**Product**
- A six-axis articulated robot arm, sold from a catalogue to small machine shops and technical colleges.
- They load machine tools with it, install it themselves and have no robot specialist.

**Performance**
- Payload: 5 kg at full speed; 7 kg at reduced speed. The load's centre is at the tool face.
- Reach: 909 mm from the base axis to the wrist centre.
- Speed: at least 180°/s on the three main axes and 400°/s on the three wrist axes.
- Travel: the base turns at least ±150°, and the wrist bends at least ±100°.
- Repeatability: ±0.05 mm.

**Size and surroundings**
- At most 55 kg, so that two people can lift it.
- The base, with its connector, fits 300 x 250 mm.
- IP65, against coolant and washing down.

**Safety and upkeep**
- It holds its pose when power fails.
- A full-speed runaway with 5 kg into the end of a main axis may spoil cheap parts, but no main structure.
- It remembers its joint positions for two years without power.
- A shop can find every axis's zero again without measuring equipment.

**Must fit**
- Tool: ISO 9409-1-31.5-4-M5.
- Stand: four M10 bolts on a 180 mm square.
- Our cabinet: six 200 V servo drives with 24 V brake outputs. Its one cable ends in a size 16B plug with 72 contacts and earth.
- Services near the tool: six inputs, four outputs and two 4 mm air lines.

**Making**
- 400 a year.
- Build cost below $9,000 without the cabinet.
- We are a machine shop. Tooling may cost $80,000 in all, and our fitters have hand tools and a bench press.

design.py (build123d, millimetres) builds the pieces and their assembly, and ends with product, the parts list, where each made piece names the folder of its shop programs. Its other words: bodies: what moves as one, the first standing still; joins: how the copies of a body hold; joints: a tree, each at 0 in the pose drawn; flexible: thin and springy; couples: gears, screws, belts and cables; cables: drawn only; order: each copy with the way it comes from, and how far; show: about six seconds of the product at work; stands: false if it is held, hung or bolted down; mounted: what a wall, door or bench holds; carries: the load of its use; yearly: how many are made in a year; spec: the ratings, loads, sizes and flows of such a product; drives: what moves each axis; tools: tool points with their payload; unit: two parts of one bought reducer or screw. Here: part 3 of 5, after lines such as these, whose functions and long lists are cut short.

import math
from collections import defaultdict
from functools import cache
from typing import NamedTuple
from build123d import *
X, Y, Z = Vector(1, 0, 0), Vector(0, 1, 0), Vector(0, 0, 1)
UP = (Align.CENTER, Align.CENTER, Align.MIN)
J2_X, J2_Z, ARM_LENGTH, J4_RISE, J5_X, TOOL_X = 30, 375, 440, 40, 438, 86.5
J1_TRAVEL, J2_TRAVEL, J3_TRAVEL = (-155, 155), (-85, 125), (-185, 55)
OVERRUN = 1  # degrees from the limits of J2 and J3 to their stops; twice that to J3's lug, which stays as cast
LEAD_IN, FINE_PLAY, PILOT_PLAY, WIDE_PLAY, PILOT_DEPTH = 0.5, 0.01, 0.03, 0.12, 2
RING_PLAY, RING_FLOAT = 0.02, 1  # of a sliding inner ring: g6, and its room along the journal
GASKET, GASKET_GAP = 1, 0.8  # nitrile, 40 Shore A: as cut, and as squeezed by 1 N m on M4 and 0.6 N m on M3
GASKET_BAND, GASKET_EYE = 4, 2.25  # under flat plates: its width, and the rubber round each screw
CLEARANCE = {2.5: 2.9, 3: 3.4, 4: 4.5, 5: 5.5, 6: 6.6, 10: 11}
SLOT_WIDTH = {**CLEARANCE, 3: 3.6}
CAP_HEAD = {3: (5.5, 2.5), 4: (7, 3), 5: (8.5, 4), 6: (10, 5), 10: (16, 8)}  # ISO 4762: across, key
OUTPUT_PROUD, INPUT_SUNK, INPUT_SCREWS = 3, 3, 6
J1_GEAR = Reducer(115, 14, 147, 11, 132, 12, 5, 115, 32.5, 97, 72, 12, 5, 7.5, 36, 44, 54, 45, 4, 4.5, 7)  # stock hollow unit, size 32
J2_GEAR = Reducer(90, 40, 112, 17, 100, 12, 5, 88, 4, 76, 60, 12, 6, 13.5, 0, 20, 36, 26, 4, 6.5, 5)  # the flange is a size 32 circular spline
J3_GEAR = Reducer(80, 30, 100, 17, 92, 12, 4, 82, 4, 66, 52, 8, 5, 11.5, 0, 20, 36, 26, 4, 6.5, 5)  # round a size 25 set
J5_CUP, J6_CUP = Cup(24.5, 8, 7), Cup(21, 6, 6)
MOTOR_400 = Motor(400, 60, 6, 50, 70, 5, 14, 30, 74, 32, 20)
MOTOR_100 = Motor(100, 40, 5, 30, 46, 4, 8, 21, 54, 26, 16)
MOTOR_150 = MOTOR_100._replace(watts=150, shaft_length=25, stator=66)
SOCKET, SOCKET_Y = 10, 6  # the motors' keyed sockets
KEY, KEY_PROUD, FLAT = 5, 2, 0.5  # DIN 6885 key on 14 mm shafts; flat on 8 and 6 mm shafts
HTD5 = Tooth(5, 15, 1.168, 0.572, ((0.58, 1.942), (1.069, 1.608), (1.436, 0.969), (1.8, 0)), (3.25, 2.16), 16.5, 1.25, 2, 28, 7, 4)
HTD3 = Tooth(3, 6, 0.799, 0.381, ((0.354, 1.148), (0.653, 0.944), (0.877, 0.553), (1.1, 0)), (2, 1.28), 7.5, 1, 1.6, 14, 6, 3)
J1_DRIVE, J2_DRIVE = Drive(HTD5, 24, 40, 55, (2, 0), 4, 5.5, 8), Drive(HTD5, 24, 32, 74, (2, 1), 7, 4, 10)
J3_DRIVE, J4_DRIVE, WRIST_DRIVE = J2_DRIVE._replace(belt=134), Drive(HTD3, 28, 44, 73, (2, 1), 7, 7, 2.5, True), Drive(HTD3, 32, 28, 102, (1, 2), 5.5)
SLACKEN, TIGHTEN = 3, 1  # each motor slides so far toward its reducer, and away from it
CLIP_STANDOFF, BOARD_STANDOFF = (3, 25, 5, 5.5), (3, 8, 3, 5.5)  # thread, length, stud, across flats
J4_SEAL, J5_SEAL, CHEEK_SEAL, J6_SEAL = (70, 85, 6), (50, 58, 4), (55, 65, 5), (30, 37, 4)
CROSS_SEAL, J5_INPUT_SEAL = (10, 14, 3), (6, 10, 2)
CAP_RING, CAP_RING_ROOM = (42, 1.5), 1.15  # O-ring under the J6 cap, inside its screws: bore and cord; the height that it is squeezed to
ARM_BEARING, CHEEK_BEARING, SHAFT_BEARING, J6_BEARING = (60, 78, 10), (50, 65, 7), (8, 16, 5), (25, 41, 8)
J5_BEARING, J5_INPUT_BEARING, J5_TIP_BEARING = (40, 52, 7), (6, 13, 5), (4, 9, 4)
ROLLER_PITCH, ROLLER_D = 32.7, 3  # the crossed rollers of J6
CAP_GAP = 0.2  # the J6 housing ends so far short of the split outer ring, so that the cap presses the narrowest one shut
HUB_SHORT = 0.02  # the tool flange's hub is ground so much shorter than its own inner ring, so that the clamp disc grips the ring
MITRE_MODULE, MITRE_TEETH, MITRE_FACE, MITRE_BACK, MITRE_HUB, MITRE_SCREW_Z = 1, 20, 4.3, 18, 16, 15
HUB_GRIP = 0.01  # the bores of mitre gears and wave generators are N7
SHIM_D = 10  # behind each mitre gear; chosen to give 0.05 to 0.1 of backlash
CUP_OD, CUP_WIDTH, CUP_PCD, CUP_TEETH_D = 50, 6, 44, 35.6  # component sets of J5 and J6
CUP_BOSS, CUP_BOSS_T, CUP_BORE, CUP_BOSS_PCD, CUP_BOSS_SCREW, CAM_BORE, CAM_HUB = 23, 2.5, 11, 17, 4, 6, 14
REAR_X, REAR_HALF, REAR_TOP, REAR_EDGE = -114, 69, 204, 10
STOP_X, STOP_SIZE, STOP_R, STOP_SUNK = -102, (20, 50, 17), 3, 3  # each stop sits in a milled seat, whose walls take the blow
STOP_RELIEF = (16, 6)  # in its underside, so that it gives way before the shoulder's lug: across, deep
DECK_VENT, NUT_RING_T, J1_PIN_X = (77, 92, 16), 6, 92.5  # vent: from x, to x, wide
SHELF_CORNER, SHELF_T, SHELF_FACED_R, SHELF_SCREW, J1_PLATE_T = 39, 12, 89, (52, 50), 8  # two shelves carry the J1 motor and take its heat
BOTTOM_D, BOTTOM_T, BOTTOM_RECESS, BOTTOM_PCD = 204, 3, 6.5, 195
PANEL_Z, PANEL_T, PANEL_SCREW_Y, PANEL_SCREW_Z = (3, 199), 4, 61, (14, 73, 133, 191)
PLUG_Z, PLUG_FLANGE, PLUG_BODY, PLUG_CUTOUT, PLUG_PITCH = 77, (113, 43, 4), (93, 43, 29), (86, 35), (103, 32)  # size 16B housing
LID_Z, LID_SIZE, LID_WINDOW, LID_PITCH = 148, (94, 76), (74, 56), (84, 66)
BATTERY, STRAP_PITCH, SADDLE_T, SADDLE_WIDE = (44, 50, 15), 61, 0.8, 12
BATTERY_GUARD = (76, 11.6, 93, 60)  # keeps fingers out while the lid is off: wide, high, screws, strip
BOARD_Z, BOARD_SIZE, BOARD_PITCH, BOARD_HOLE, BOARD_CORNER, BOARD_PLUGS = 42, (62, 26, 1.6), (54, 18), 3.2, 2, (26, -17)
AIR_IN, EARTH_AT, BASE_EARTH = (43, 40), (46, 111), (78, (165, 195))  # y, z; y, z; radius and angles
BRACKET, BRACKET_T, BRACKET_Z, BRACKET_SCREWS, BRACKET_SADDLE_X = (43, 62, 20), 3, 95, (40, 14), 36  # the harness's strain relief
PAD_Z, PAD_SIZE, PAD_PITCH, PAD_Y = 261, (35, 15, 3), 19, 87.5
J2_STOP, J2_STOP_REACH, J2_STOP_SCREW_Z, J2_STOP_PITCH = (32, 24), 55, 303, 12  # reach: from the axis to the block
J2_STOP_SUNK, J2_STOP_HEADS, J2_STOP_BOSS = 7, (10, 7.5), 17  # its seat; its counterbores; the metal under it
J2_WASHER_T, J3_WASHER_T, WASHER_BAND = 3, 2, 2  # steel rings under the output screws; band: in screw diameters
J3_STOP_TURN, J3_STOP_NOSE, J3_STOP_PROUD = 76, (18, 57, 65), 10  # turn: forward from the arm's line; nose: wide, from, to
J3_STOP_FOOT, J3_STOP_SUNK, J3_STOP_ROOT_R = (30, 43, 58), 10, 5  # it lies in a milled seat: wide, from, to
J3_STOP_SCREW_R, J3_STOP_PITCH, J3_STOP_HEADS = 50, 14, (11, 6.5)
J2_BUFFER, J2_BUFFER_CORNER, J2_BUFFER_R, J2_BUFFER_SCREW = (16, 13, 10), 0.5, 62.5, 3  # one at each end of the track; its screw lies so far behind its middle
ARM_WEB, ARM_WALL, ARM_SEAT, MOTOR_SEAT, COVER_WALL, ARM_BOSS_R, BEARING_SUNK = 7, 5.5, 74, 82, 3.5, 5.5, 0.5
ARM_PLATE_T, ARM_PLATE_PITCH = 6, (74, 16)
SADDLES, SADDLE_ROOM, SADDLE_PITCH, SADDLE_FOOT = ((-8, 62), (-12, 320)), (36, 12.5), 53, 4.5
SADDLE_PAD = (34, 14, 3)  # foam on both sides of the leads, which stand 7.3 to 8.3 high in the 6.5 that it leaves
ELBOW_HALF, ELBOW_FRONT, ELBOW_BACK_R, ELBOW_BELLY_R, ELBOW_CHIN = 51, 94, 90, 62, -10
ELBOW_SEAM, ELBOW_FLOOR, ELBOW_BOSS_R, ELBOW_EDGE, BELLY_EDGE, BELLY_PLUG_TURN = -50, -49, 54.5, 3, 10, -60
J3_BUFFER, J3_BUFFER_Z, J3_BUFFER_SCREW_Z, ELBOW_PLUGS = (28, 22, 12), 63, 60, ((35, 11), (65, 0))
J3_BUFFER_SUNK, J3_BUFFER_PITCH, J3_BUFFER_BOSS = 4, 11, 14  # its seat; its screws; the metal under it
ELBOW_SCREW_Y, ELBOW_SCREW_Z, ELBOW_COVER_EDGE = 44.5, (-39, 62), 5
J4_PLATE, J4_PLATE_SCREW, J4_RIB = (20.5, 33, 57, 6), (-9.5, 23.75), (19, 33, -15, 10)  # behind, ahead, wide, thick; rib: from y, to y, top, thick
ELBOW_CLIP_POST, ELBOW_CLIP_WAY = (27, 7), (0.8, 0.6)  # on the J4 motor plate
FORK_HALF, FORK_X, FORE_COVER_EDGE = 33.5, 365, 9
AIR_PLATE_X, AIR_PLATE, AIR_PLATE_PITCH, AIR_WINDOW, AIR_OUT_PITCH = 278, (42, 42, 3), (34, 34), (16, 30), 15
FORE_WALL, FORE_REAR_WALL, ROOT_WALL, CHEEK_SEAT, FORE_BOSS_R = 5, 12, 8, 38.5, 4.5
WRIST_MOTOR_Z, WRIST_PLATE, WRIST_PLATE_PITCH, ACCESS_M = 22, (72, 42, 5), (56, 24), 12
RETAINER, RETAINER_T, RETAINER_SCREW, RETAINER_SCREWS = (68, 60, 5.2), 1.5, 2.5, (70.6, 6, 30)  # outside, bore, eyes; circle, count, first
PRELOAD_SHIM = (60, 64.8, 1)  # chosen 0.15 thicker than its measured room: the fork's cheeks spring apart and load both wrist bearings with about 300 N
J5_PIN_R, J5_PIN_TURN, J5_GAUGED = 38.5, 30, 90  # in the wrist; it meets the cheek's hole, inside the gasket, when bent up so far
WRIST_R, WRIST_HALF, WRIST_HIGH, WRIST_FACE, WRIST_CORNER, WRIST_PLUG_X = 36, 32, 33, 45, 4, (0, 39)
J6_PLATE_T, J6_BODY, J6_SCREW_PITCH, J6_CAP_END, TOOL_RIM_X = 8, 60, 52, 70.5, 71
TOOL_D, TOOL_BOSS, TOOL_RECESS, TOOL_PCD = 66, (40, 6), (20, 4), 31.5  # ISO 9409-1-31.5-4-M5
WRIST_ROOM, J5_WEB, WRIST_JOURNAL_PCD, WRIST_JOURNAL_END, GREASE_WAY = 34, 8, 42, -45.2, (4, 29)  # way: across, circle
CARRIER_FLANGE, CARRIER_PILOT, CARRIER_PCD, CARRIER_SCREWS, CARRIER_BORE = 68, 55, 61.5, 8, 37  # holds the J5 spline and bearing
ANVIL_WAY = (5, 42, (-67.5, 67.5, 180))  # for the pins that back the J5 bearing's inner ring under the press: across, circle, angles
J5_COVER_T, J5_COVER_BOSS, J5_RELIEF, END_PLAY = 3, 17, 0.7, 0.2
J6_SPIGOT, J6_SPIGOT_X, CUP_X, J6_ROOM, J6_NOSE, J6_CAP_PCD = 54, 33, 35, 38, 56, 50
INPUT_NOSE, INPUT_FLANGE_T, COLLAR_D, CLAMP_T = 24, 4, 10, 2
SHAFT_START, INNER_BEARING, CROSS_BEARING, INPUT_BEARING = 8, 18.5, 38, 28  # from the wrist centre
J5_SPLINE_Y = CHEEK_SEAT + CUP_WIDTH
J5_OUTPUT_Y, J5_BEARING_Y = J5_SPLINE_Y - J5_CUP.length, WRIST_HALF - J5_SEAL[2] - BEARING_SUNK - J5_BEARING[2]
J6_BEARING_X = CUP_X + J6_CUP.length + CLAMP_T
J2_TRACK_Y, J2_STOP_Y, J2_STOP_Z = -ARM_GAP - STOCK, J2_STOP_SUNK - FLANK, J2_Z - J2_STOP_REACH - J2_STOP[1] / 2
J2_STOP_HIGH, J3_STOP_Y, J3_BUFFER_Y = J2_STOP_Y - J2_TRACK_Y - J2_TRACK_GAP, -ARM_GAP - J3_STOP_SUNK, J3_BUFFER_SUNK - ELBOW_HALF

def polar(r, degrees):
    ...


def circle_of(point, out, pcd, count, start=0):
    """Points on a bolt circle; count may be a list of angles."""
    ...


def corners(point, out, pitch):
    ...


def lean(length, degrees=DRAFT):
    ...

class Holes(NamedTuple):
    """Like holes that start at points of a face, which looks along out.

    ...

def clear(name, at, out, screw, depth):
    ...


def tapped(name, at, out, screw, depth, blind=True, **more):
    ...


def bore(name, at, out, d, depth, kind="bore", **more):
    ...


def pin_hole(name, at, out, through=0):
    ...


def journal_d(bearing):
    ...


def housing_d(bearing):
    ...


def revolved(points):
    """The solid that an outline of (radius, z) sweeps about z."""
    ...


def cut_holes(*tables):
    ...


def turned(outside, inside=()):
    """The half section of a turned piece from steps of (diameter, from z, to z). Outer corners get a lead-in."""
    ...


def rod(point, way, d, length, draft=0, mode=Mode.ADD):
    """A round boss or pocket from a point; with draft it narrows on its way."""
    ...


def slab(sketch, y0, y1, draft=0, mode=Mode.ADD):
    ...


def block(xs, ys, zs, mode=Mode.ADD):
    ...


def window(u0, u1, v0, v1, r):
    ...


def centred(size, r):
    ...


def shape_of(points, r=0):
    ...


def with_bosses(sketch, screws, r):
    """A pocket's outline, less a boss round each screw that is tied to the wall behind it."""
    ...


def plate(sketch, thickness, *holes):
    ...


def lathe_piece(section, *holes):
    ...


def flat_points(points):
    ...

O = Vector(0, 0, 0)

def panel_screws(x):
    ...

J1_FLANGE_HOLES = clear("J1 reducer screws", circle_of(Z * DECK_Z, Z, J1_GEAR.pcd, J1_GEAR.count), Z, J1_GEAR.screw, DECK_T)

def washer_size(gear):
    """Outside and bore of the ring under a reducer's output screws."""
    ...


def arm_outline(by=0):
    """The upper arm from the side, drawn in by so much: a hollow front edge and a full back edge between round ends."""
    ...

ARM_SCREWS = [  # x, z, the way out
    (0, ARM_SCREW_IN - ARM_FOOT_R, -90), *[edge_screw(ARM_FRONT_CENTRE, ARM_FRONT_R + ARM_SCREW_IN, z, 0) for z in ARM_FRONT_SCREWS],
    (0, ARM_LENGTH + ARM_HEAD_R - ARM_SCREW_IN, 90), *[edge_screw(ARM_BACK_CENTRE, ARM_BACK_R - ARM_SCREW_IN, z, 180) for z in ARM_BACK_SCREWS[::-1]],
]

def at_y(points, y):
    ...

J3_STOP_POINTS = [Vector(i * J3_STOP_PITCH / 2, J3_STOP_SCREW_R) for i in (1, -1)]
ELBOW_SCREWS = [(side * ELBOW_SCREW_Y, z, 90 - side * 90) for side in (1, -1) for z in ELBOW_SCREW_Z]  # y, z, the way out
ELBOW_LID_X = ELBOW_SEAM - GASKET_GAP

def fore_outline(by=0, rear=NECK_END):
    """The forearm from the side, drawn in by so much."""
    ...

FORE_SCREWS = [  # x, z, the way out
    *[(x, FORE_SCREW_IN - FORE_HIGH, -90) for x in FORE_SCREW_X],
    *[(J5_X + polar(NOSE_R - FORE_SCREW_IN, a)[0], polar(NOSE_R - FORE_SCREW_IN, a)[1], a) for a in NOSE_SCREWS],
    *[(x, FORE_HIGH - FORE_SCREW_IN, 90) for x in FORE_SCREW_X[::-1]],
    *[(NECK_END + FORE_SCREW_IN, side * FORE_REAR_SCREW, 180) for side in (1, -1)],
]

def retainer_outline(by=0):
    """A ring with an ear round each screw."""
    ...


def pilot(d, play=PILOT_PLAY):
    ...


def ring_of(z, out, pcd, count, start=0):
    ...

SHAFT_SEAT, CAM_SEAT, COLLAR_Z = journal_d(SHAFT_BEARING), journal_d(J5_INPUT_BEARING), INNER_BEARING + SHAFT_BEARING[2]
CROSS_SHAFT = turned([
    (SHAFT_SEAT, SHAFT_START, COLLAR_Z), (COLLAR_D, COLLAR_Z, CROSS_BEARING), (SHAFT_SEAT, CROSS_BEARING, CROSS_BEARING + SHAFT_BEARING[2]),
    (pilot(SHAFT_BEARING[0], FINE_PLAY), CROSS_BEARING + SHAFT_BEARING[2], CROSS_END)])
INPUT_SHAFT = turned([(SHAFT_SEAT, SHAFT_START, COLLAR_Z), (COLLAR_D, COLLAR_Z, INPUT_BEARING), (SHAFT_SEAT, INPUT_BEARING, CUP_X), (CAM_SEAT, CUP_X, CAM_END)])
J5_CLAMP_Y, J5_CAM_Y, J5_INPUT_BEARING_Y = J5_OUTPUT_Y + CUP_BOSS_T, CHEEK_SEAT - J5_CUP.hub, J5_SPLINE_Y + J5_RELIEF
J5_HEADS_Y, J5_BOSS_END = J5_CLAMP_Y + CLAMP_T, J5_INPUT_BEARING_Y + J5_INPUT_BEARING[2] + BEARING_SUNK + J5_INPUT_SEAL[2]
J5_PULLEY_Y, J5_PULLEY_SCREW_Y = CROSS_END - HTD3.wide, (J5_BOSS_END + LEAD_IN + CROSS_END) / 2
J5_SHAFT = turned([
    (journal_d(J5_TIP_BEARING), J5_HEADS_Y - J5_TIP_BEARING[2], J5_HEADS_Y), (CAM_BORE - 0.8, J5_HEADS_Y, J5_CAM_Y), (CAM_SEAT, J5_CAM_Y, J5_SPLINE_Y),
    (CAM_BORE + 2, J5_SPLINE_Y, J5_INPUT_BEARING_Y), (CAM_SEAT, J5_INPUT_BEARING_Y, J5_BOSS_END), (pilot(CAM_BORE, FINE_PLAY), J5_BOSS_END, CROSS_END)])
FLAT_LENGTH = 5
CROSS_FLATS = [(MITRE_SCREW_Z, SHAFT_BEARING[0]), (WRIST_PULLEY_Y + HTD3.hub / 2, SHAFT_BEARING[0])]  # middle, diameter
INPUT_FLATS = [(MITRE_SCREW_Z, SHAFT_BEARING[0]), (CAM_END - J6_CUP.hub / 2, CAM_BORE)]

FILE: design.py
J5_FLATS = [(J5_CAM_Y + J5_CUP.hub / 2, CAM_BORE), (J5_PULLEY_SCREW_Y, CAM_BORE)]


def shaft(section, flats):
    with BuildPart() as piece:
        add(lathe_piece(section))
        for z, d in flats:
            block((d / 2 - FLAT, d), (-d, d), (z - FLAT_LENGTH / 2, z + FLAT_LENGTH / 2), Mode.SUBTRACT)
    return piece.part


@cache
def make_cross_shaft():
    return shaft(CROSS_SHAFT, CROSS_FLATS)


@cache
def make_j6_input_shaft():
    return shaft(INPUT_SHAFT, INPUT_FLATS)


@cache
def make_j5_input_shaft():
    return shaft(J5_SHAFT, J5_FLATS)


CARRIER_LAND, CARRIER_END = J5_BEARING_Y + J5_BEARING[2], J5_SPLINE_Y + J5_COVER_T
J5_CARRIER = turned(
    [(journal_d(J5_BEARING), J5_BEARING_Y, CARRIER_LAND), (J5_BEARING[0] + 3.5, CARRIER_LAND, CARRIER_LAND + BEARING_SUNK), (J5_SEAL[0], CARRIER_LAND + BEARING_SUNK, FORK_HALF),
     (pilot(CARRIER_PILOT, RING_PLAY), FORK_HALF, CHEEK_SEAT), (CARRIER_FLANGE, CHEEK_SEAT, CARRIER_END)],
    [(CARRIER_BORE, J5_BEARING_Y, CHEEK_SEAT), (CUP_OD, CHEEK_SEAT, CARRIER_END)])
J5_CARRIER_HOLES = [
    clear("flange screws", ring_of(CARRIER_END, Z, CARRIER_PCD, CARRIER_SCREWS, 22.5), Z, 3, CARRIER_END - CHEEK_SEAT),
    tapped("circular spline screws", ring_of(CHEEK_SEAT, Z, CUP_PCD, J5_CUP.screws), Z, 3, 6),
]


@cache
def make_j5_carrier():
    return lathe_piece(J5_CARRIER, *J5_CARRIER_HOLES)


J5_COVER = turned(
    [(pilot(CUP_OD, FINE_PLAY), J5_SPLINE_Y, CARRIER_END), (J5_COVER_BOSS, CARRIER_END, J5_BOSS_END)],
    [(CARRIER_BORE, J5_SPLINE_Y, J5_INPUT_BEARING_Y), (J5_INPUT_BEARING[1], J5_INPUT_BEARING_Y, J5_INPUT_BEARING_Y + J5_INPUT_BEARING[2]),
     (J5_INPUT_SEAL[1], J5_INPUT_BEARING_Y + J5_INPUT_BEARING[2], J5_BOSS_END)])
J5_COVER_HOLES = clear("screws", ring_of(CARRIER_END, Z, CUP_PCD, J5_CUP.screws), Z, 3, J5_COVER_T)


@cache
def make_j5_cover():
    return lathe_piece(J5_COVER, J5_COVER_HOLES)


TIP_FLOOR = J5_HEADS_Y - J5_TIP_BEARING[2] - END_PLAY
J5_CLAMP = turned(  # centres the flexspline on the wrist and carries the shaft's tip
    [(pilot(CUP_BORE, FINE_PLAY), J5_OUTPUT_Y - PILOT_DEPTH, J5_CLAMP_Y), (CUP_BOSS + 2, J5_CLAMP_Y, J5_HEADS_Y)],
    [(J5_TIP_BEARING[1] - 1.5, J5_OUTPUT_Y - PILOT_DEPTH, TIP_FLOOR), (J5_TIP_BEARING[1], TIP_FLOOR, J5_HEADS_Y)])
J5_CLAMP_HOLES = clear("screws", ring_of(J5_HEADS_Y, Z, CUP_BOSS_PCD, 6, 30), Z, CUP_BOSS_SCREW, CLAMP_T)


@cache
def make_j5_clamp_ring():
    return lathe_piece(J5_CLAMP, J5_CLAMP_HOLES)


INPUT_HOUSING = turned(
    [(INPUT_NOSE, INNER_BEARING, CUP_X - INPUT_FLANGE_T), (pilot(CUP_OD, FINE_PLAY), CUP_X - INPUT_FLANGE_T, CUP_X)],
    [(SHAFT_BEARING[1], INNER_BEARING, COLLAR_Z), (SHAFT_BEARING[1] - 2, COLLAR_Z, INPUT_BEARING), (SHAFT_BEARING[1], INPUT_BEARING, CUP_X - 1), (J6_ROOM - 1, CUP_X - 1, CUP_X)])
INPUT_HOUSING_HOLES = clear("screws", ring_of(CUP_X - INPUT_FLANGE_T, -Z, CUP_PCD, J6_CUP.screws), -Z, 3, INPUT_FLANGE_T)
INPUT_HOUSING_WAYS = Holes("grease ways", "drill", ring_of(CUP_X - INPUT_FLANGE_T, -Z, GREASE_WAY[1], 2, 90), -Z, GREASE_WAY[0], INPUT_FLANGE_T)


@cache
def make_j6_input_housing():
    return lathe_piece(INPUT_HOUSING, INPUT_HOUSING_HOLES, INPUT_HOUSING_WAYS)


@cache
def wrist_square():
    """The wrist's front face and the J6 plate on it, as y and z."""
    with BuildSketch() as square:
        Rectangle(2 * WRIST_HALF, 2 * WRIST_HIGH)
        chamfer(square.vertices(), WRIST_CORNER)
    return square.sketch


J6_PLATE_END, J6_BEARING_END = WRIST_FACE + J6_PLATE_T, J6_BEARING_X + J6_BEARING[2]
J6_BODY_END, TOOL_HUB_X = J6_BEARING_END - CAP_GAP, J6_BEARING_X + HUB_SHORT
GLAND_D, GLAND_Z = CAP_RING[0] + 2 * CAP_RING[1], J6_BEARING_END - CAP_RING_ROOM
J6_HOUSING = turned(
    [(pilot(J6_SPIGOT), J6_SPIGOT_X, WRIST_FACE), (88, WRIST_FACE, J6_PLATE_END), (pilot(J6_NOSE), J6_PLATE_END, J6_BODY_END)],
    [(CUP_OD, J6_SPIGOT_X, CUP_X + CUP_WIDTH), (J6_ROOM, CUP_X + CUP_WIDTH, J6_BEARING_X), (J6_BEARING[1], J6_BEARING_X, GLAND_Z), (GLAND_D, GLAND_Z, J6_BODY_END)])
J6_HOUSING_FRONT = [
    clear("wrist screws", corners(Z * J6_PLATE_END, Z, (J6_SCREW_PITCH, J6_SCREW_PITCH)), Z, 4, J6_PLATE_T),
    tapped("cap screws", ring_of(J6_BODY_END, Z, J6_CAP_PCD, 6, 30), Z, 3, 6.5),
]
J6_HOUSING_REAR = [tapped("circular spline screws", ring_of(CUP_X + CUP_WIDTH, -Z, CUP_PCD, J6_CUP.screws), -Z, 3, 7)]


@cache
def make_j6_housing():
    with BuildPart() as housing:
        add(lathe_piece(J6_HOUSING))
        extrude(wrist_square(), TOOL_X, mode=Mode.INTERSECT)
        cut_holes(*J6_HOUSING_FRONT, *J6_HOUSING_REAR)
    return housing.part


J6_CAP = turned([(J6_BODY, J6_PLATE_END + 0.5, J6_CAP_END)], [(J6_NOSE, J6_PLATE_END + 0.5, J6_BEARING_END), (J6_SEAL[1], J6_BEARING_END, J6_CAP_END)])
J6_CAP_HOLES = Holes("screws", "sunk", ring_of(J6_CAP_END, Z, J6_CAP_PCD, 6, 30), Z, CLEARANCE[3], J6_CAP_END - J6_BEARING_END)


@cache
def make_j6_cap():
    return lathe_piece(J6_CAP, J6_CAP_HOLES)


CLAMP_Z, CLAMP_PILOT = CUP_X + J6_CUP.length, pilot(CUP_BORE, FINE_PLAY)
CLAMP_DISC = turned([(CLAMP_PILOT, CLAMP_Z - PILOT_DEPTH, CLAMP_Z), (J6_SEAL[0], CLAMP_Z, J6_BEARING_X), (CLAMP_PILOT, J6_BEARING_X, J6_BEARING_X + 3)])
CLAMP_DISC_HOLES = clear("screws", ring_of(CLAMP_Z, -Z, CUP_BOSS_PCD, 6), -Z, CUP_BOSS_SCREW, CLAMP_T)


@cache
def make_clamp_disc():
    return lathe_piece(CLAMP_DISC, CLAMP_DISC_HOLES)


TOOL_FLANGE = turned([
    (journal_d(J6_BEARING), TOOL_HUB_X, J6_BEARING_END), (J6_SEAL[0], J6_BEARING_END, TOOL_RIM_X),
    (TOOL_D, TOOL_RIM_X, TOOL_X - TOOL_BOSS[1]), (TOOL_BOSS[0] - 0.02, TOOL_X - TOOL_BOSS[1], TOOL_X)])
TOOL_FLANGE_FACE = [  # ISO 9409-1-31.5-4-M5
    bore("centring recess", Z * TOOL_X, Z, *TOOL_RECESS, "seat"),
    Holes("centre hole", "drill", [Z * (TOOL_X - TOOL_RECESS[1])], Z, 2.5, 3, True),
    tapped("tool screws", ring_of(TOOL_X, Z, TOOL_PCD, 4, 45), Z, 5, 6),
    Holes("tool pin", "ream", ring_of(TOOL_X, Z, TOOL_PCD, 1, 90), Z, 5, 7, True),
]
TOOL_FLANGE_HUB = [
    bore("pilot of the clamp disc", Z * TOOL_HUB_X, -Z, CUP_BORE, 3.5, "seat"),
    tapped("flexspline screws", ring_of(TOOL_HUB_X, -Z, CUP_BOSS_PCD, 6), -Z, CUP_BOSS_SCREW, 7),
]


@cache
def make_tool_flange():
    return lathe_piece(TOOL_FLANGE, *TOOL_FLANGE_FACE, *TOOL_FLANGE_HUB)


# ================================================================ milled pieces
@cache
def wrist_outline():
    neck = math.sqrt(WRIST_R**2 - WRIST_HIGH**2)
    with BuildSketch() as outline:
        with BuildLine():
            Polyline((neck, -WRIST_HIGH), (WRIST_FACE, -WRIST_HIGH), (WRIST_FACE, WRIST_HIGH), (neck, WRIST_HIGH))
            ThreePointArc((neck, WRIST_HIGH), (-WRIST_R, 0), (neck, -WRIST_HIGH))
        make_face()
        fillet(outline.vertices().group_by(Axis.X)[0], 10)
    return outline.sketch


J5_SEAL_Y, WRIST_CORNER_DEPTH = WRIST_HALF - J5_SEAL[2], 16
WRIST_FAR = [
    bore("J5 seal seat", Y * WRIST_HALF, Y, *J5_SEAL[1:], "seat"),
    bore("J5 bearing seat", Y * J5_SEAL_Y, Y, housing_d(J5_BEARING), J5_SEAL_Y - J5_BEARING_Y, "seat"),
    bore("face under the flexspline", Y * J5_BEARING_Y, Y, J5_BEARING[1] - 5, J5_BEARING_Y - J5_OUTPUT_Y),
    Holes("pilot of the clamp ring", "ream", [Y * J5_OUTPUT_Y], Y, CUP_BORE, J5_WEB),
    tapped("flexspline screws", circle_of(Y * J5_OUTPUT_Y, Y, CUP_BOSS_PCD, 6, 30), Y, CUP_BOSS_SCREW, J5_WEB, False),
    Holes("grease ways", "drill", circle_of(Y * J5_OUTPUT_Y, Y, GREASE_WAY[1], 2, 90), Y, GREASE_WAY[0], J5_WEB),
]
WRIST_NEAR = [
    bore("gear room and journal pilot", -Y * WRIST_HALF, -Y, WRIST_ROOM, WRIST_HALF + J5_OUTPUT_Y - J5_WEB, "seat"),
    tapped("journal screws", circle_of(-Y * WRIST_HALF, -Y, WRIST_JOURNAL_PCD, 4, 45), -Y, 3, 8.5),
    pin_hole("J5 gauge pin", at_y([polar(J5_PIN_R, J5_PIN_TURN)], -WRIST_HALF), -Y),
    Holes("ways for the anvil", "drill", circle_of(-Y * WRIST_HALF, -Y, *ANVIL_WAY[1:]), -Y, ANVIL_WAY[0], WRIST_HALF + J5_OUTPUT_Y),
]
WRIST_FRONT = [
    bore("J6 housing pilot", X * WRIST_FACE, X, J6_SPIGOT, WRIST_FACE - J6_SPIGOT_X + 0.5, "seat"),
    bore("room for the input flange", X * (J6_SPIGOT_X - 0.5), X, CUP_OD + 1, 5),
    bore("room for the input nose", X * (J6_SPIGOT_X - 5.5), X, INPUT_NOSE + 2, 17),
    tapped("J6 housing screws", corners(X * WRIST_FACE, X, (J6_SCREW_PITCH, J6_SCREW_PITCH)), X, 4, 9.5),
]
GREASE_PORTS = [tapped(name, [Vector(WRIST_PLUG_X[0], 0, side * WRIST_R)], Z * side, 5, WRIST_R - WRIST_ROOM / 2 + 0.5, False)
                for name, side in (("grease inlet", 1), ("grease outlet", -1))]
J6_GAUGE_HOLE = Holes("J6 gauge, whose other pin enters the tool flange's pin hole", "ream", [Vector(WRIST_PLUG_X[1], 0, WRIST_HIGH)], Z, 5, 3, True)
WRIST_MARK = Holes("zeroing hole", "drill", [Vector(WRIST_PLUG_X[1], 0, -WRIST_HIGH)], -Z, 3, 3, True, point=118)


@cache
def make_wrist_body():
    with BuildPart() as wrist:
        slab(wrist_outline(), -WRIST_HALF, WRIST_HALF)
        with BuildSketch(Plane.YZ.offset(WRIST_FACE)):
            Rectangle(3 * WRIST_HALF, 3 * WRIST_HIGH)
            add(wrist_square(), mode=Mode.SUBTRACT)
        extrude(amount=-WRIST_CORNER_DEPTH, mode=Mode.SUBTRACT)
        cut_holes(*WRIST_FAR, *WRIST_NEAR, *WRIST_FRONT, *GREASE_PORTS, J6_GAUGE_HOLE, WRIST_MARK)
    return wrist.part


def pair(pitch, z):
    return [Vector(i * pitch / 2, 0, z) for i in (1, -1)]


def counterbored(points, screw, d, deep):
    """Seats and holes for cap screws, from points on a block's top through to z = 0."""
    return Holes("counterbores", "spot", points, Z, d, deep, True, point=180), clear("screws", [p - Z * deep for p in points], Z, screw, points[0].Z - deep)


STOP_HOLE = clear("screw", [Z * STOP_SIZE[2]], Z, 10, STOP_SIZE[2])
STOP_HOLLOW = bore("relief", O, -Z, *STOP_RELIEF)
J2_STOP_SEATS, J2_STOP_HOLES = counterbored([p + Y * (J2_STOP_SCREW_Z - J2_STOP_Z) for p in pair(J2_STOP_PITCH, J2_STOP_HIGH)], 5, *J2_STOP_HEADS)
J3_STOP_SEATS, J3_STOP_HOLES = counterbored([p + Z * J3_STOP_SUNK for p in J3_STOP_POINTS], 6, *J3_STOP_HEADS)
J2_BUFFER_HOLE = Holes("screw", "sunk", [Vector(J2_BUFFER_SCREW, 0, J2_BUFFER[2])], Z, CLEARANCE[3], J2_BUFFER[2])
J3_BUFFER_HOLES = Holes("screws", "sunk", [p + Y * (J3_BUFFER_SCREW_Z - J3_BUFFER_Z) for p in pair(J3_BUFFER_PITCH, J3_BUFFER[2])], Z, CLEARANCE[4], J3_BUFFER[2])


@cache
def make_j1_stop():
    return plate(centred(STOP_SIZE, STOP_R), STOP_SIZE[2], STOP_HOLE, STOP_HOLLOW)


@cache
def make_j2_stop():
    return plate(centred(J2_STOP, STOP_R), J2_STOP_HIGH, J2_STOP_SEATS, J2_STOP_HOLES)


@cache
def make_j2_buffer():
    return plate(centred(J2_BUFFER, J2_BUFFER_CORNER), J2_BUFFER[2], J2_BUFFER_HOLE)


@cache
def make_j3_buffer():
    return plate(centred(J3_BUFFER, STOP_R), J3_BUFFER[2], J3_BUFFER_HOLES)


def j3_stop_outline():
    """The foot, and the root of the nose on its outer side; the origin lies on J3."""
    (wide, start, end), (nose, _, tip) = J3_STOP_FOOT, J3_STOP_NOSE
    half = [(wide / 2, start), (wide / 2, end), (nose / 2, end), (nose / 2, tip)]
    with BuildSketch() as outline:
        Polygon(*half, *[(-u, v) for u, v in half[::-1]], align=None)
        fillet(outline.vertices().group_by(Axis.Y)[1].sort_by(Axis.X)[1:3], J3_STOP_ROOT_R)
        fillet(outline.vertices().group_by(Axis.Y)[0], STOP_R)
    return outline.sketch


def j3_stop_nose():
    """It stands outside the elbow's ring; its rear face lies flat on the buffer."""
    wide, start, tip = J3_STOP_NOSE
    turn = J3_STOP_TURN - J3_TRAVEL[1] - OVERRUN
    face = [(lean(v, turn) - J3_BUFFER[0] / 2 / polar(1, turn)[0], v) for v in (start, tip)]
    return shape_of([(-wide / 2, tip), (-wide / 2, start), *face])


@cache
def make_j3_stop():
    with BuildPart() as stop:
        extrude(j3_stop_outline(), J3_STOP_SUNK, dir=Z)
        extrude(Pos(0, 0, J3_STOP_SUNK) * j3_stop_nose(), J3_STOP_PROUD, dir=Z)
        cut_holes(J3_STOP_SEATS, J3_STOP_HOLES)
    return stop.part


# ================================================================ flat pieces: outline, thickness, holes that are drilled afterwards
def cut_out(sketch, holes=(), slots=(), windows=()):
    """holes: (points, diameter); slots: (points, width, the way to the reducer); windows: sketches."""
    with BuildSketch() as flat:
        add(sketch)
        for points, d in holes:
            with Locations(*points):
                Circle(d / 2, mode=Mode.SUBTRACT)
        for points, wide, turn in slots:
            with Locations(*[Location(p, turn) * Pos((TIGHTEN - SLACKEN) / 2, 0) for p in points]):
                SlotCenterToCenter(SLACKEN + TIGHTEN, wide, mode=Mode.SUBTRACT)
        for opening in windows:
            add(opening, mode=Mode.SUBTRACT)
    return flat.sketch


def grid(pitch, u=0, v=0):
    return flat_points(corners((u, v, 0), Z, pitch))


def round_plate(d):
    with BuildSketch() as disc:
        Circle(d / 2)
    return disc.sketch


def through(name, points, screw, thickness, **more):
    return tapped(name, [Vector(u, v, thickness) for u, v in points], Z, screw, thickness, False, **more)


def motor_plate(outline, motor, thickness, slots, screw, turn=0):
    """The motor's axis is the origin; the slots let it slide to tension the belt."""
    flat = cut_out(outline, [([(0, 0)], motor.pilot + 0.3)], [(slots, SLOT_WIDTH[screw], turn)])
    return flat, thickness, through("motor screws", flat_points(ring_of(0, Z, motor.pcd, 4, 45)), motor.screw, thickness)


def mirrored(upper):
    return upper + [(u, -v) for u, v in upper[::-1]]


J1_PLATE_SLOTS = mirrored([(J1_DRIVE.centres - SHELF_SCREW[0], SHELF_SCREW[1])])
J4_PLATE_SLOTS = mirrored([J4_PLATE_SCREW])


@cache
def j1_plate():
    """It ends short of the guard tube and leaves the belt in view."""
    half, (u, v) = MOTOR_400.frame / 2, J1_PLATE_SLOTS[0]
    outline = shape_of(mirrored([(-half, half), (u - 14, half + 3), (u - 14, v + 9), (u + 14, v + 9), (half, half + 3)]), 5)
    return motor_plate(outline, MOTOR_400, J1_PLATE_T, J1_PLATE_SLOTS, 6)


@cache
def arm_plate():
    half, ear, reach = MOTOR_400.frame / 2, ARM_PLATE_PITCH[1] / 2 + 8.5, ARM_PLATE_PITCH[0] / 2 + 6.5
    outline = shape_of(mirrored([(-reach, ear), (-half, ear), (-half, half), (half, half), (half, ear), (reach, ear)]), 2)
    return motor_plate(outline, MOTOR_400, ARM_PLATE_T, grid(ARM_PLATE_PITCH), 4, 90)


@cache
def j4_plate():
    behind, ahead, wide, thick = J4_PLATE
    flat = motor_plate(window(-behind, ahead, -wide / 2, wide / 2, 6), MOTOR_150, thick, J4_PLATE_SLOTS, 4)
    return *flat, through("post of the harness clip", [ELBOW_CLIP_POST], CLIP_STANDOFF[0], thick)


@cache
def wrist_plate():
    return motor_plate(centred(WRIST_PLATE, 4), MOTOR_100, WRIST_PLATE[2], grid(WRIST_PLATE_PITCH), 3, 180)


@cache
def nut_ring():
    """Lies on the J1 reducer's flange and takes its screws from below."""
    ring = cut_out(round_plate(J1_GEAR.flange), [([(0, 0)], J1_GEAR.body + 2)])
    return ring, NUT_RING_T, through("reducer screws", flat_points(J1_FLANGE_HOLES.at), J1_GEAR.screw, NUT_RING_T)


def washer_ring(gear, thickness):
    outside, inside = washer_size(gear)
    return cut_out(round_plate(outside), [([(0, 0)], inside), (flat_points(ring_of(0, Z, gear.out_pcd, gear.out_count)), CLEARANCE[gear.out_screw])]), thickness


@cache
def retainer():
    return cut_out(retainer_outline(), [([(0, 0)], RETAINER[1]), (flat_points(ring_of(0, Z, *RETAINER_SCREWS)), CLEARANCE[RETAINER_SCREW])]), RETAINER_T


def saddle_pad():
    return centred(SADDLE_PAD, 1), SADDLE_PAD[2]


BOTTOM_SCREWS = (flat_points(ring_of(0, Z, BOTTOM_PCD, 8, 22.5)), CLEARANCE[4])
PANEL_SCREWS = ([(p.Y, p.Z) for p in panel_screws(0)], CLEARANCE[4])
LID_SCREWS, AIR_SCREWS = (grid(LID_PITCH), CLEARANCE[3]), (grid(AIR_PLATE_PITCH), CLEARANCE[3])
AIR_IN_POINTS, AIR_OUT_POINTS, UNION_M = [(i * AIR_IN[0], AIR_IN[1]) for i in (1, -1)], [(0, i * AIR_OUT_PITCH / 2) for i in (1, -1)], 10

BRACKET_FOOT = clear("screws", [Vector(BRACKET_T, i * BRACKET_SCREWS[0] / 2, BRACKET_SCREWS[1]) for i in (1, -1)], X, 3, BRACKET_T)
BRACKET_SHELF = through("saddle screws", [(BRACKET_SADDLE_X, i * SADDLE_PITCH / 2) for i in (1, -1)], 3, BRACKET_T)


def panel_outline():
    return window(-REAR_HALF + 2, REAR_HALF - 2, *PANEL_Z, REAR_EDGE)


@cache
def bottom_plate():
    return cut_out(round_plate(BOTTOM_D), [BOTTOM_SCREWS]), BOTTOM_T


@cache
def connector_plate():
    flat = cut_out(panel_outline(), [PANEL_SCREWS], windows=[Pos(0, PLUG_Z) * centred(PLUG_CUTOUT, 2), Pos(0, LID_Z) * centred(LID_WINDOW, 4)])
    return (flat, PANEL_T, through("connector screws and earth", [*grid(PLUG_PITCH, 0, PLUG_Z), EARTH_AT], 4, PANEL_T),
            through("lid and guard", grid(LID_PITCH, 0, LID_Z) + [(p.X, LID_Z) for p in pair(BATTERY_GUARD[2], 0)], 3, PANEL_T),
            through("standoffs and bracket", grid(BOARD_PITCH, 0, BOARD_Z) + [(p.Y, BRACKET_Z + p.Z) for p in BRACKET_FOOT.at], 3, PANEL_T),
            through("air inlets", AIR_IN_POINTS, UNION_M, PANEL_T, fine=1))


@cache
def battery_lid():
    return cut_out(centred(LID_SIZE, 5), [LID_SCREWS]), PANEL_T, through("strap screws", flat_points(pair(STRAP_PITCH, 0)), 3, PANEL_T)


@cache
def air_plate():
    return cut_out(centred(AIR_PLATE, 4), [AIR_SCREWS]), AIR_PLATE[2], through("air outlets", AIR_OUT_POINTS, UNION_M, AIR_PLATE[2], fine=1)


@cache
def drum_pad():
    with BuildSketch() as oblong:
        SlotOverall(*PAD_SIZE[:2])
    return cut_out(oblong.sketch, [(flat_points(pair(PAD_PITCH, 0)), CLEARANCE[4])]), PAD_SIZE[2]


def rim_gasket(outline, opening, screws, screw, boss_r):
    return cut_out(outline, [([s[:2] for s in screws], CLEARANCE[screw])], windows=[with_bosses(opening, screws, boss_r)]), GASKET


@cache
def arm_gasket():
    return rim_gasket(arm_outline(0.6), arm_outline(ARM_WALL), ARM_SCREWS, 4, ARM_BOSS_R - 1)


@cache
def forearm_gasket():
    return rim_gasket(fore_outline(0.3), fore_outline(FORE_WALL), FORE_SCREWS, 3, FORE_BOSS_R - 0.3)

@cache
def elbow_gasket():
    top = math.sqrt(ELBOW_BACK_R**2 - ELBOW_LID_X**2)
    outline = window(0.5 - ELBOW_HALF, ELBOW_HALF - 0.5, ELBOW_FLOOR, top, ELBOW_COVER_EDGE)
    return rim_gasket(outline, window(5 - ELBOW_HALF, ELBOW_HALF - 5, ELBOW_FLOOR + 5, top - 6, 2), ELBOW_SCREWS, 3, FORE_BOSS_R)


def band_gasket(outer, inner, screws):
    """A band along the line of a plate's screws, narrow enough for them to squeeze it, with an eye round each."""
    with BuildSketch() as band:
        add(outer)
        add(inner, mode=Mode.SUBTRACT)
        with Locations(*screws[0]):
            Circle(screws[1] / 2 + GASKET_EYE)
    return cut_out(band.sketch, [screws]), GASKET


def frame_gasket(screws):
    (u0, u1), (v0, v1) = [(min(values), max(values)) for values in zip(*screws[0])]
    return band_gasket(*[window(u0 - by, u1 + by, v0 - by, v1 + by, 1) for by in (GASKET_BAND / 2, -GASKET_BAND / 2)], screws)


@cache
def bottom_gasket():
    return band_gasket(round_plate(BOTTOM_PCD + GASKET_BAND), round_plate(BOTTOM_PCD - GASKET_BAND), BOTTOM_SCREWS)


@cache
def rear_gasket():
    return frame_gasket(PANEL_SCREWS)


@cache
def lid_gasket():
    return frame_gasket(LID_SCREWS)


@cache
def air_gasket():
    return frame_gasket(AIR_SCREWS)


@cache
def make_j1_motor_plate():
    return plate(*j1_plate())


@cache
def make_arm_motor_plate():
    return plate(*arm_plate())


@cache
def make_j4_motor_plate():
    return plate(*j4_plate())


@cache
def make_wrist_motor_plate():
    return plate(*wrist_plate())


@cache
def make_bottom_plate():
    return plate(*bottom_plate())


@cache
def make_connector_plate():
    return plate(*connector_plate())


@cache
def make_battery_lid():
    return plate(*battery_lid())


@cache
def make_air_plate():
    return plate(*air_plate())


@cache
def make_drum_pad():
    return plate(*drum_pad())


@cache
def make_j1_nut_ring():
    return plate(*nut_ring())


@cache
def make_j2_washer_ring():
    return plate(*washer_ring(J2_GEAR, J2_WASHER_T))


@cache
def make_j3_washer_ring():
    return plate(*washer_ring(J3_GEAR, J3_WASHER_T))


@cache
def make_bearing_retainer():
    return plate(*retainer())


@cache
def make_saddle_pad():
    return plate(*saddle_pad())


@cache
def make_arm_gasket():
    return plate(*arm_gasket())


@cache
def make_forearm_gasket():
    return plate(*forearm_gasket())


@cache
def make_elbow_gasket():
    return plate(*elbow_gasket())


@cache
def make_bottom_gasket():
    return plate(*bottom_gasket())


@cache
def make_rear_gasket():
    return plate(*rear_gasket())


@cache
def make_lid_gasket():
    return plate(*lid_gasket())


@cache
def make_air_gasket():
    return plate(*air_gasket())


def saddle(wide, high, pitch, strip_wide=SADDLE_WIDE):
    """A strip bent over something so wide and high, with a screw in each foot."""
    t, foot = SADDLE_T, pitch / 2 + SADDLE_FOOT
    with BuildPart() as strip:
        with BuildSketch(Plane.XZ) as side:
            half = [(foot, 0), (foot, t), (wide / 2 + t, t), (wide / 2 + t, high + t)]
            under = [(wide / 2, high), (wide / 2, 0)]
            Polygon(*half, *[(-u, v) for u, v in half[::-1]], *[(-u, v) for u, v in under[::-1]], *under, align=None)
            for bends, r in ((((wide / 2, high), (wide / 2 + t, t)), t), (((wide / 2 + t, high + t), (wide / 2, 0)), 2 * t)):
                fillet([v for v in side.vertices() if any(math.dist((abs(v.X), v.Y), b) < 0.01 for b in bends)], r)
        extrude(amount=strip_wide / 2, both=True)
        cut_holes(clear("screws", pair(pitch, t), Z, 3, t))
    return strip.part


HARNESS_SADDLE, BATTERY_STRAP = (*SADDLE_ROOM, SADDLE_PITCH), (BATTERY[0] - 0.3, BATTERY[2], STRAP_PITCH)  # the strap springs onto the battery


@cache
def make_harness_saddle():
    return saddle(*HARNESS_SADDLE)


@cache
def make_battery_strap():
    return saddle(*BATTERY_STRAP)


@cache
def make_battery_guard():
    return saddle(*BATTERY_GUARD)


@cache
def make_harness_bracket():
    (long, wide, high), t = BRACKET, BRACKET_T
    with BuildPart() as bracket:
        with BuildSketch(Plane.XZ) as side:
            Polygon((0, 0), (long, 0), (long, t), (t, t), (t, high), (0, high), align=None)
            for corner, r in ((0, 2 * t), (t, t)):
                fillet([v for v in side.vertices() if math.dist((v.X, v.Y), (corner, corner)) < 0.01], r)
        extrude(amount=wide / 2, both=True)
        cut_holes(BRACKET_FOOT, BRACKET_SHELF)
    return bracket.part


@cache
def make_backup_board():
    return plate(cut_out(centred(BOARD_SIZE, BOARD_CORNER), [(grid(BOARD_PITCH), BOARD_HOLE)]), BOARD_SIZE[2])


# ================================================================ bought parts
def threads(*tables):
    """The tapped holes of a bought part, for product."""
    return [{"male": False, "d": h.d, "pitch": h.pitch, "from": list(p), "to": list(p - h.out * h.depth)} for h in tables for p in h.at]


def bought_holes(*tables):
    cut_holes(*[h._replace(kind="drill", blind=False) for h in tables])


def output_holes(g):
    return tapped("output", ring_of(g.front, Z, g.out_pcd, g.out_count), Z, g.out_screw, g.out_depth)


def input_holes(g):
    return tapped("pulley", ring_of(-g.back - g.in_proud, -Z, g.in_pcd, INPUT_SCREWS), -Z, g.in_screw, g.in_depth)


def flange_start(g):
    return 0 if g is J1_GEAR else 180 / g.count


@cache
def make_reducer_housing(g):
    """Circular spline, outer ring of the crossed roller bearing and input cover."""
    steps = [(g.rear_d, -g.back, -g.flange_t), (g.flange, -g.flange_t, 0), (g.body, 0, g.front - OUTPUT_PROUD)]
    with BuildPart() as housing:
        add(lathe_piece(turned(steps, [(g.shaft + 0.9, -g.back, 2), (g.out_d + 0.9, 2, g.front - OUTPUT_PROUD)])))
        rod(Z * -g.back, Z, g.in_d + 0.9, INPUT_SUNK + 0.4, mode=Mode.SUBTRACT)
        bought_holes(clear("flange", ring_of(0, Z, g.pcd, g.count, flange_start(g)), Z, g.screw, g.flange_t))
    return housing.part


@cache
def make_reducer_output(g):
    """Flexspline and inner ring of the crossed roller bearing."""
    with BuildPart() as output:
        add(lathe_piece(turned([(g.out_d, 2.3, g.front)], [(g.shaft + 0.9, 2.3, g.front)])))
        bought_holes(output_holes(g))
    return output.part


@cache
def make_reducer_input(g):
    """The wave generator's shaft."""
    end = -g.back - g.in_proud
    with BuildPart() as piece:
        add(lathe_piece(turned([(g.in_d, end, INPUT_SUNK - g.back), (g.shaft, INPUT_SUNK - g.back, g.front - 1)], [(g.bore, end, g.front - 1)] * bool(g.bore))))
        bought_holes(input_holes(g))
    return piece.part


def motor_section(m, hollow):
    with BuildSketch() as section:
        Rectangle(m.frame, m.frame)
        with PolarLocations(m.pcd / 2 + m.screw, 4, 45):
            SlotCenterToCenter(2 * m.screw, CAP_HEAD[m.screw][0] + 1, mode=Mode.SUBTRACT)
        Circle(hollow / 2, mode=Mode.SUBTRACT)
    return section.sketch


@cache
def make_motor_stator(m):
    with BuildPart() as stator:
        extrude(centred((m.frame, m.frame), 3), -m.flange_t)
        extrude(motor_section(m, m.shaft), -m.stator)
        rod(O, Z, m.pilot, 2.5)
        rod(Z * -12, -Z, m.frame / 2 + 1, m.stator, mode=Mode.SUBTRACT)
        Hole(m.shaft / 2 + 0.05)
        bought_holes(clear("flange", ring_of(0, Z, m.pcd, 4, 45), Z, m.screw, m.flange_t))
    return stator.part


@cache
def make_motor_rotor(m):
    tail, keyed = -m.stator - m.brake - m.encoder / 2, m.shaft > MOTOR_100.shaft
    section = turned([(0.7 * m.shaft, tail, 0.3 - m.stator), (m.frame / 2, 0.3 - m.stator, -12.3), (m.shaft, -12.3, m.shaft_length)])
    with BuildPart() as rotor:
        add(shaft(section, [] if keyed else [((J4_DRIVE if m is MOTOR_150 else WRIST_DRIVE).hub_middle, m.shaft)]))
        if keyed:
            block((0, m.shaft / 2 + KEY_PROUD), (-KEY / 2, KEY / 2), (J1_DRIVE.hub_gap, m.shaft_length - 2))
    return rotor.part


def motor_socket(m, side):
    """The mouth of the power (1) or encoder (-1) socket."""
    return Vector(m.frame / 2, side * SOCKET_Y, -m.stator - m.brake - SOCKET / 2)


def socket_block(m, side):
    x, y, z = motor_socket(m, side)
    block((x - SOCKET, x), (y - SOCKET / 2, y + SOCKET / 2), (z - SOCKET / 2, z + SOCKET / 2))
    block((x - 4, x), (y - 3, y + 3), (z - SOCKET / 2, z + 3), Mode.SUBTRACT)


@cache
def make_motor_brake(m):
    with BuildPart() as brake:
        extrude(Pos(0, 0, -m.stator) * motor_section(m, 0.7 * m.shaft + 0.1), -m.brake)
        socket_block(m, 1)
    return brake.part


@cache
def make_motor_encoder(m):
    start = -m.stator - m.brake
    with BuildPart() as encoder:
        add(lathe_piece(turned([(m.frame - 4, start - m.encoder, start)])))
        block((m.frame / 2 - SOCKET, m.frame), (-m.frame, m.frame), (start, start - m.encoder), Mode.SUBTRACT)
        rod(Z * start, -Z, 0.7 * m.shaft + 1, m.encoder / 2 + 1, mode=Mode.SUBTRACT)
        socket_block(m, -1)
    return encoder.part


def toothed_rim(t, teeth, z, flanges):
    """A single flange is the lower one."""
    r, (mouth, deep) = teeth * t.pitch / math.tau - t.land, t.groove
    groove = [(0, -0.56 * mouth), (-0.55 * deep, -0.47 * mouth), (-deep, -0.22 * mouth), (-deep, 0.22 * mouth), (-0.55 * deep, 0.47 * mouth), (0, 0.56 * mouth)]
    rim = [Vector(math.sqrt(r * r - v * v) + u, v).rotate(Axis.Z, 360 * k / teeth) + Z * z for k in range(teeth) for u, v in groove]
    extrude(Face(Wire.make_polygon(rim)), t.wide, dir=Z)
    for start in (z, z + t.flange_t + t.face)[:flanges]:
        rod(Z * start, Z, 2 * (r + t.land + t.flange_rise), t.flange_t)


def hub_hole(hub_d, z, screw, inner):
    return tapped("set screw", [Vector(hub_d / 2, 0, z)], X, screw, hub_d / 2 - inner)


def pulley_hole(t):
    return hub_hole(t.hub_d, t.hub / 2, t.set_screw, MOTOR_400.shaft / 2 + KEY_PROUD if t is HTD5 else MOTOR_100.shaft / 2 - 0.4)


@cache
def make_hub_pulley(t, teeth, flanges):
    shaft_d = MOTOR_400.shaft if t is HTD5 else MOTOR_100.shaft
    with BuildPart() as pulley:
        toothed_rim(t, teeth, t.hub, flanges)
        rod(O, Z, t.hub_d, t.hub)
        Hole(shaft_d / 2)
        if t is HTD5:
            block((0, shaft_d / 2 + KEY_PROUD + 0.3), (-KEY / 2, KEY / 2), (0, t.hub + t.wide), Mode.SUBTRACT)
        bought_holes(pulley_hole(t))
    return pulley.part


@cache
def make_ring_pulley(drive, g):
    t, seat = drive.tooth, drive.sunk + drive.web
    with BuildPart() as pulley:
        toothed_rim(t, drive.second, 0, drive.flanges[1])
        Hole((g.bore or g.shaft - 4) / 2)
        rod(O, Z, g.in_d, drive.sunk, mode=Mode.SUBTRACT)
        rod(Z * seat, Z, g.in_d, t.wide, mode=Mode.SUBTRACT)
        bought_holes(clear("screws", ring_of(seat, Z, g.in_pcd, INPUT_SCREWS), Z, g.in_screw, drive.web))
    return pulley.part


J5_PULLEY_HOLE = hub_hole(2 * WRIST_DRIVE.radii[1], J5_PULLEY_SCREW_Y - J5_PULLEY_Y, HTD3.set_screw, CAM_BORE / 2 - 0.4)


@cache
def make_recessed_pulley():
    """It reaches over the J5 cover's boss."""
    with BuildPart() as pulley:
        toothed_rim(HTD3, WRIST_DRIVE.second, 0, WRIST_DRIVE.flanges[1])
        Hole(CAM_BORE / 2)
        rod(O, Z, J5_COVER_BOSS + 1, J5_BOSS_END + LEAD_IN - J5_PULLEY_Y, mode=Mode.SUBTRACT)
        bought_holes(J5_PULLEY_HOLE)
    return pulley.part


def belt_point(drive, s, h=0):
    """The point s along the loop from the top of the motor's pulley, h outside the pitch line."""
    (r1, r2), c = drive.radii, drive.centres
    a = math.asin((r1 - r2) / c)
    run, wrap = c * math.cos(a), r2 * (math.pi - 2 * a)
    if s < run:
        return (r1 + h) * math.sin(a) + s * math.cos(a), (r1 + h) * math.cos(a) - s * math.sin(a)
    if s < run + wrap:
        t = math.pi / 2 - a - (s - run) / r2
        return c + (r2 + h) * math.cos(t), (r2 + h) * math.sin(t)
    s -= run + wrap
    if s < run:
        return c + (r2 + h) * math.sin(a) - s * math.cos(a), -(r2 + h) * math.cos(a) - s * math.sin(a)
    t = a - math.pi / 2 - (s - run) / r1
    return (r1 + h) * math.cos(t), (r1 + h) * math.sin(t)


@cache
def make_belt(drive):
    t, c = drive.tooth, drive.centres
    half = [(u, -t.land - depth) for u, depth in t.outline[::2] + t.outline[-1:]]
    inside = [belt_point(drive, (k + 0.5) * t.pitch + u, h) for k in range(drive.belt) for u, h in [(-u, h) for u, h in half[::-1]] + half]
    r1, r2 = [r + t.back for r in drive.radii]
    a = math.asin((r1 - r2) / c)
    top1, top2 = (r1 * math.sin(a), r1 * math.cos(a)), (c + r2 * math.sin(a), r2 * math.cos(a))
    with BuildPart() as belt:
        with BuildLine(Plane.XY.offset(-t.width / 2)) as back:
            Line(top1, top2)
            ThreePointArc(top2, (c + r2, 0), (top2[0], -top2[1]))
            Line((top2[0], -top2[1]), (top1[0], -top1[1]))
            ThreePointArc((top1[0], -top1[1]), (-r1, 0), top1)
        extrude(Face(back.wire(), [Wire.make_polygon([(x, y, -t.width / 2) for x, y in inside])]), amount=t.width, dir=Z)
    return belt.part


MITRE_HOLE = hub_hole(MITRE_HUB, MITRE_SCREW_Z, 3, SHAFT_BEARING[0] / 2 - 0.4)


@cache
def make_mitre_gear():
    """The cone's apex is the origin; a tooth gap lies on +x."""
    m, r = MITRE_MODULE, MITRE_MODULE * MITRE_TEETH / 2
    cone, slant = r * math.sqrt(2), math.sqrt(0.5)
    toe, base = 1 - MITRE_FACE / cone, cone * math.cos(math.radians(20))

    def on_back(h):
        return r + h * slant, r - h * slant

    def flank(h, side):
        angle = math.acos(min(base / (cone + h), 1))
        turn = (math.pi * m / 4 + 0.05) / cone + math.tan(angle) - angle - (math.tan(math.radians(20)) - math.radians(20))
        x, z = on_back((cone + h) * math.cos(turn) - cone)
        return Vector(x, side * (cone + h) * math.sin(turn), z)

    tip, root, bore_r = on_back(m), on_back(-2 * m), (SHAFT_BEARING[0] - HUB_GRIP) / 2
    rises = [v * m for v in (-1.25, -0.7, -0.2, 0.4, 1.2)]
    gap = [flank(h, 1) for h in rises] + [flank(h, -1) for h in rises[::-1]]
    with BuildPart() as gear:
        add(revolved([(bore_r, root[1] * toe), (root[0] * toe, root[1] * toe), (tip[0] * toe, tip[1] * toe), tip, root,
                      (MITRE_HUB / 2, root[1]), (MITRE_HUB / 2, MITRE_BACK), (bore_r, MITRE_BACK)]))
        with PolarLocations(0, MITRE_TEETH):
            add(Solid.make_loft([Wire.make_polygon([p * k for p in gap]) for k in (toe - 0.03, 1.03)], ruled=True), mode=Mode.SUBTRACT)
        bought_holes(MITRE_HOLE)
    return gear.part


@cache
def make_shim():
    return lathe_piece([(d / 2, z) for d, *ends in ((SHIM_D, MITRE_BACK, INNER_BEARING), (SHAFT_BEARING[0] + 0.05, INNER_BEARING, MITRE_BACK)) for z in ends])


@cache
def make_preload_shim():
    inside, outside, thick = PRELOAD_SHIM
    with BuildPart() as shim:
        Cylinder(outside / 2, thick, align=UP)
        Hole(inside / 2)
    return shim.part


def cam_hole(cup):
    return hub_hole(CAM_HUB, CUP_X + CUP_WIDTH + cup.hub / 2, 3, CAM_BORE / 2 - 0.4)


@cache
def make_circular_spline(cup):
    section = turned([(CUP_OD, CUP_X, CUP_X + CUP_WIDTH)], [(CUP_TEETH_D + 0.3, CUP_X, CUP_X + CUP_WIDTH)])
    return lathe_piece(section, clear("screws", ring_of(CUP_X, -Z, CUP_PCD, cup.screws), -Z, 3, CUP_WIDTH))


@cache
def make_flexspline(cup):
    r, wall, teeth_end, end = CUP_TEETH_D / 2 - 0.5, 0.4, CUP_X + CUP_WIDTH, CUP_X + cup.length
    section = [(r - wall, CUP_X), (r + 0.45, CUP_X), (r + 0.45, teeth_end), (r, teeth_end + 1), (r, end - 1), (CUP_BOSS / 2, end - 1), (CUP_BOSS / 2, end),
               (CUP_BORE / 2, end), (CUP_BORE / 2, end - CUP_BOSS_T), (CUP_BOSS / 2, end - CUP_BOSS_T), (CUP_BOSS / 2, end - 1 - wall), (r - wall, end - 1 - wall)]
    return lathe_piece(section, clear("screws", ring_of(end, Z, CUP_BOSS_PCD, 6), Z, CUP_BOSS_SCREW, CUP_BOSS_T))


@cache
def make_wave_generator(cup):
    hub = CUP_X + CUP_WIDTH
    with BuildPart() as cam:
        add(lathe_piece(turned([(CUP_TEETH_D - 2, CUP_X, hub), (CAM_HUB, hub, hub + cup.hub)], [(CAM_BORE - HUB_GRIP, CUP_X, hub + cup.hub)])))
        bought_holes(cam_hole(cup))
    return cam.part


@cache
def make_ring(size, outer):
    """One ring of a ball bearing. The balls, which hold the rings together, are one ridge on the inner ring."""
    d, od, wide = size
    r, h = (d + 0.33 * (od - d)) / 2 + 0.05 * outer, 0.1 * (od - d)
    track = [(r, wide / 2 - h), (r + h, wide / 2), (r, wide / 2 + h)]
    section = turned([(od, 0, wide)], [(2 * r, 0, wide)]) if outer else turned([(2 * r, 0, wide)], [(d, 0, wide)])
    return lathe_piece(section[:6] + track[::-1] + section[6:] if outer else section[:2] + track + section[2:])


@cache
def make_crossed_roller_ring(outer):
    """The outer ring is split and has the V of the track; the rollers are one ridge on the inner ring."""
    (d, od, wide), p, h = J6_BEARING, ROLLER_PITCH / 2, ROLLER_D * 0.707
    track = [(p + 0.25, 0), (od / 2, 0), (od / 2, wide), (p + 0.25, wide), (p + 0.25, wide / 2 + h), (p + 0.25 + h, wide / 2), (p + 0.25, wide / 2 - h)]
    ridge = [(d / 2, 0), (p - 0.25, 0), (p - 0.25, wide / 2 - h), (p, wide / 2 - h), (p + h, wide / 2), (p, wide / 2 + h), (p - 0.25, wide / 2 + h), (p - 0.25, wide), (d / 2, wide)]
    with BuildPart() as ring:
        add(lathe_piece(track if outer else ridge))
        chamfer(ring.edges().filter_by(GeomType.CIRCLE).group_by(SortBy.RADIUS)[-1 if outer else 0], wide * 0.05)
        with BuildSketch(Plane.XZ):
            with Locations((od / 2, wide / 2)):
                Rectangle(0.8, wide * 0.04)
        revolve(axis=Axis.Z, mode=Mode.SUBTRACT)
    return ring.part


@cache
def make_seal(size):
    """Radial lip seal; its open side looks along +z, and a dust lip closes the other. The room between the lips is filled with grease."""
    r, h, w = size[0] / 2, (size[1] - size[0]) / 2, size[2]
    section = [(0.93, 0), (1, 0.1), (1, 0.9), (0.93, 1), (0.76, 1), (0.72, 0.28), (0.4, 0.28), (0.4, 0.95), (0.25, 0.95), (0, 0.75), (0, 0.68), (0.2, 0.36), (0.2, 0.22), (0, 0.06), (0, 0)]
    return lathe_piece([(r + a * h, b * w) for a, b in section])


@cache
def make_o_ring():
    with BuildPart() as ring:
        Torus(sum(CAP_RING) / 2, CAP_RING[1] / 2)
    return ring.part
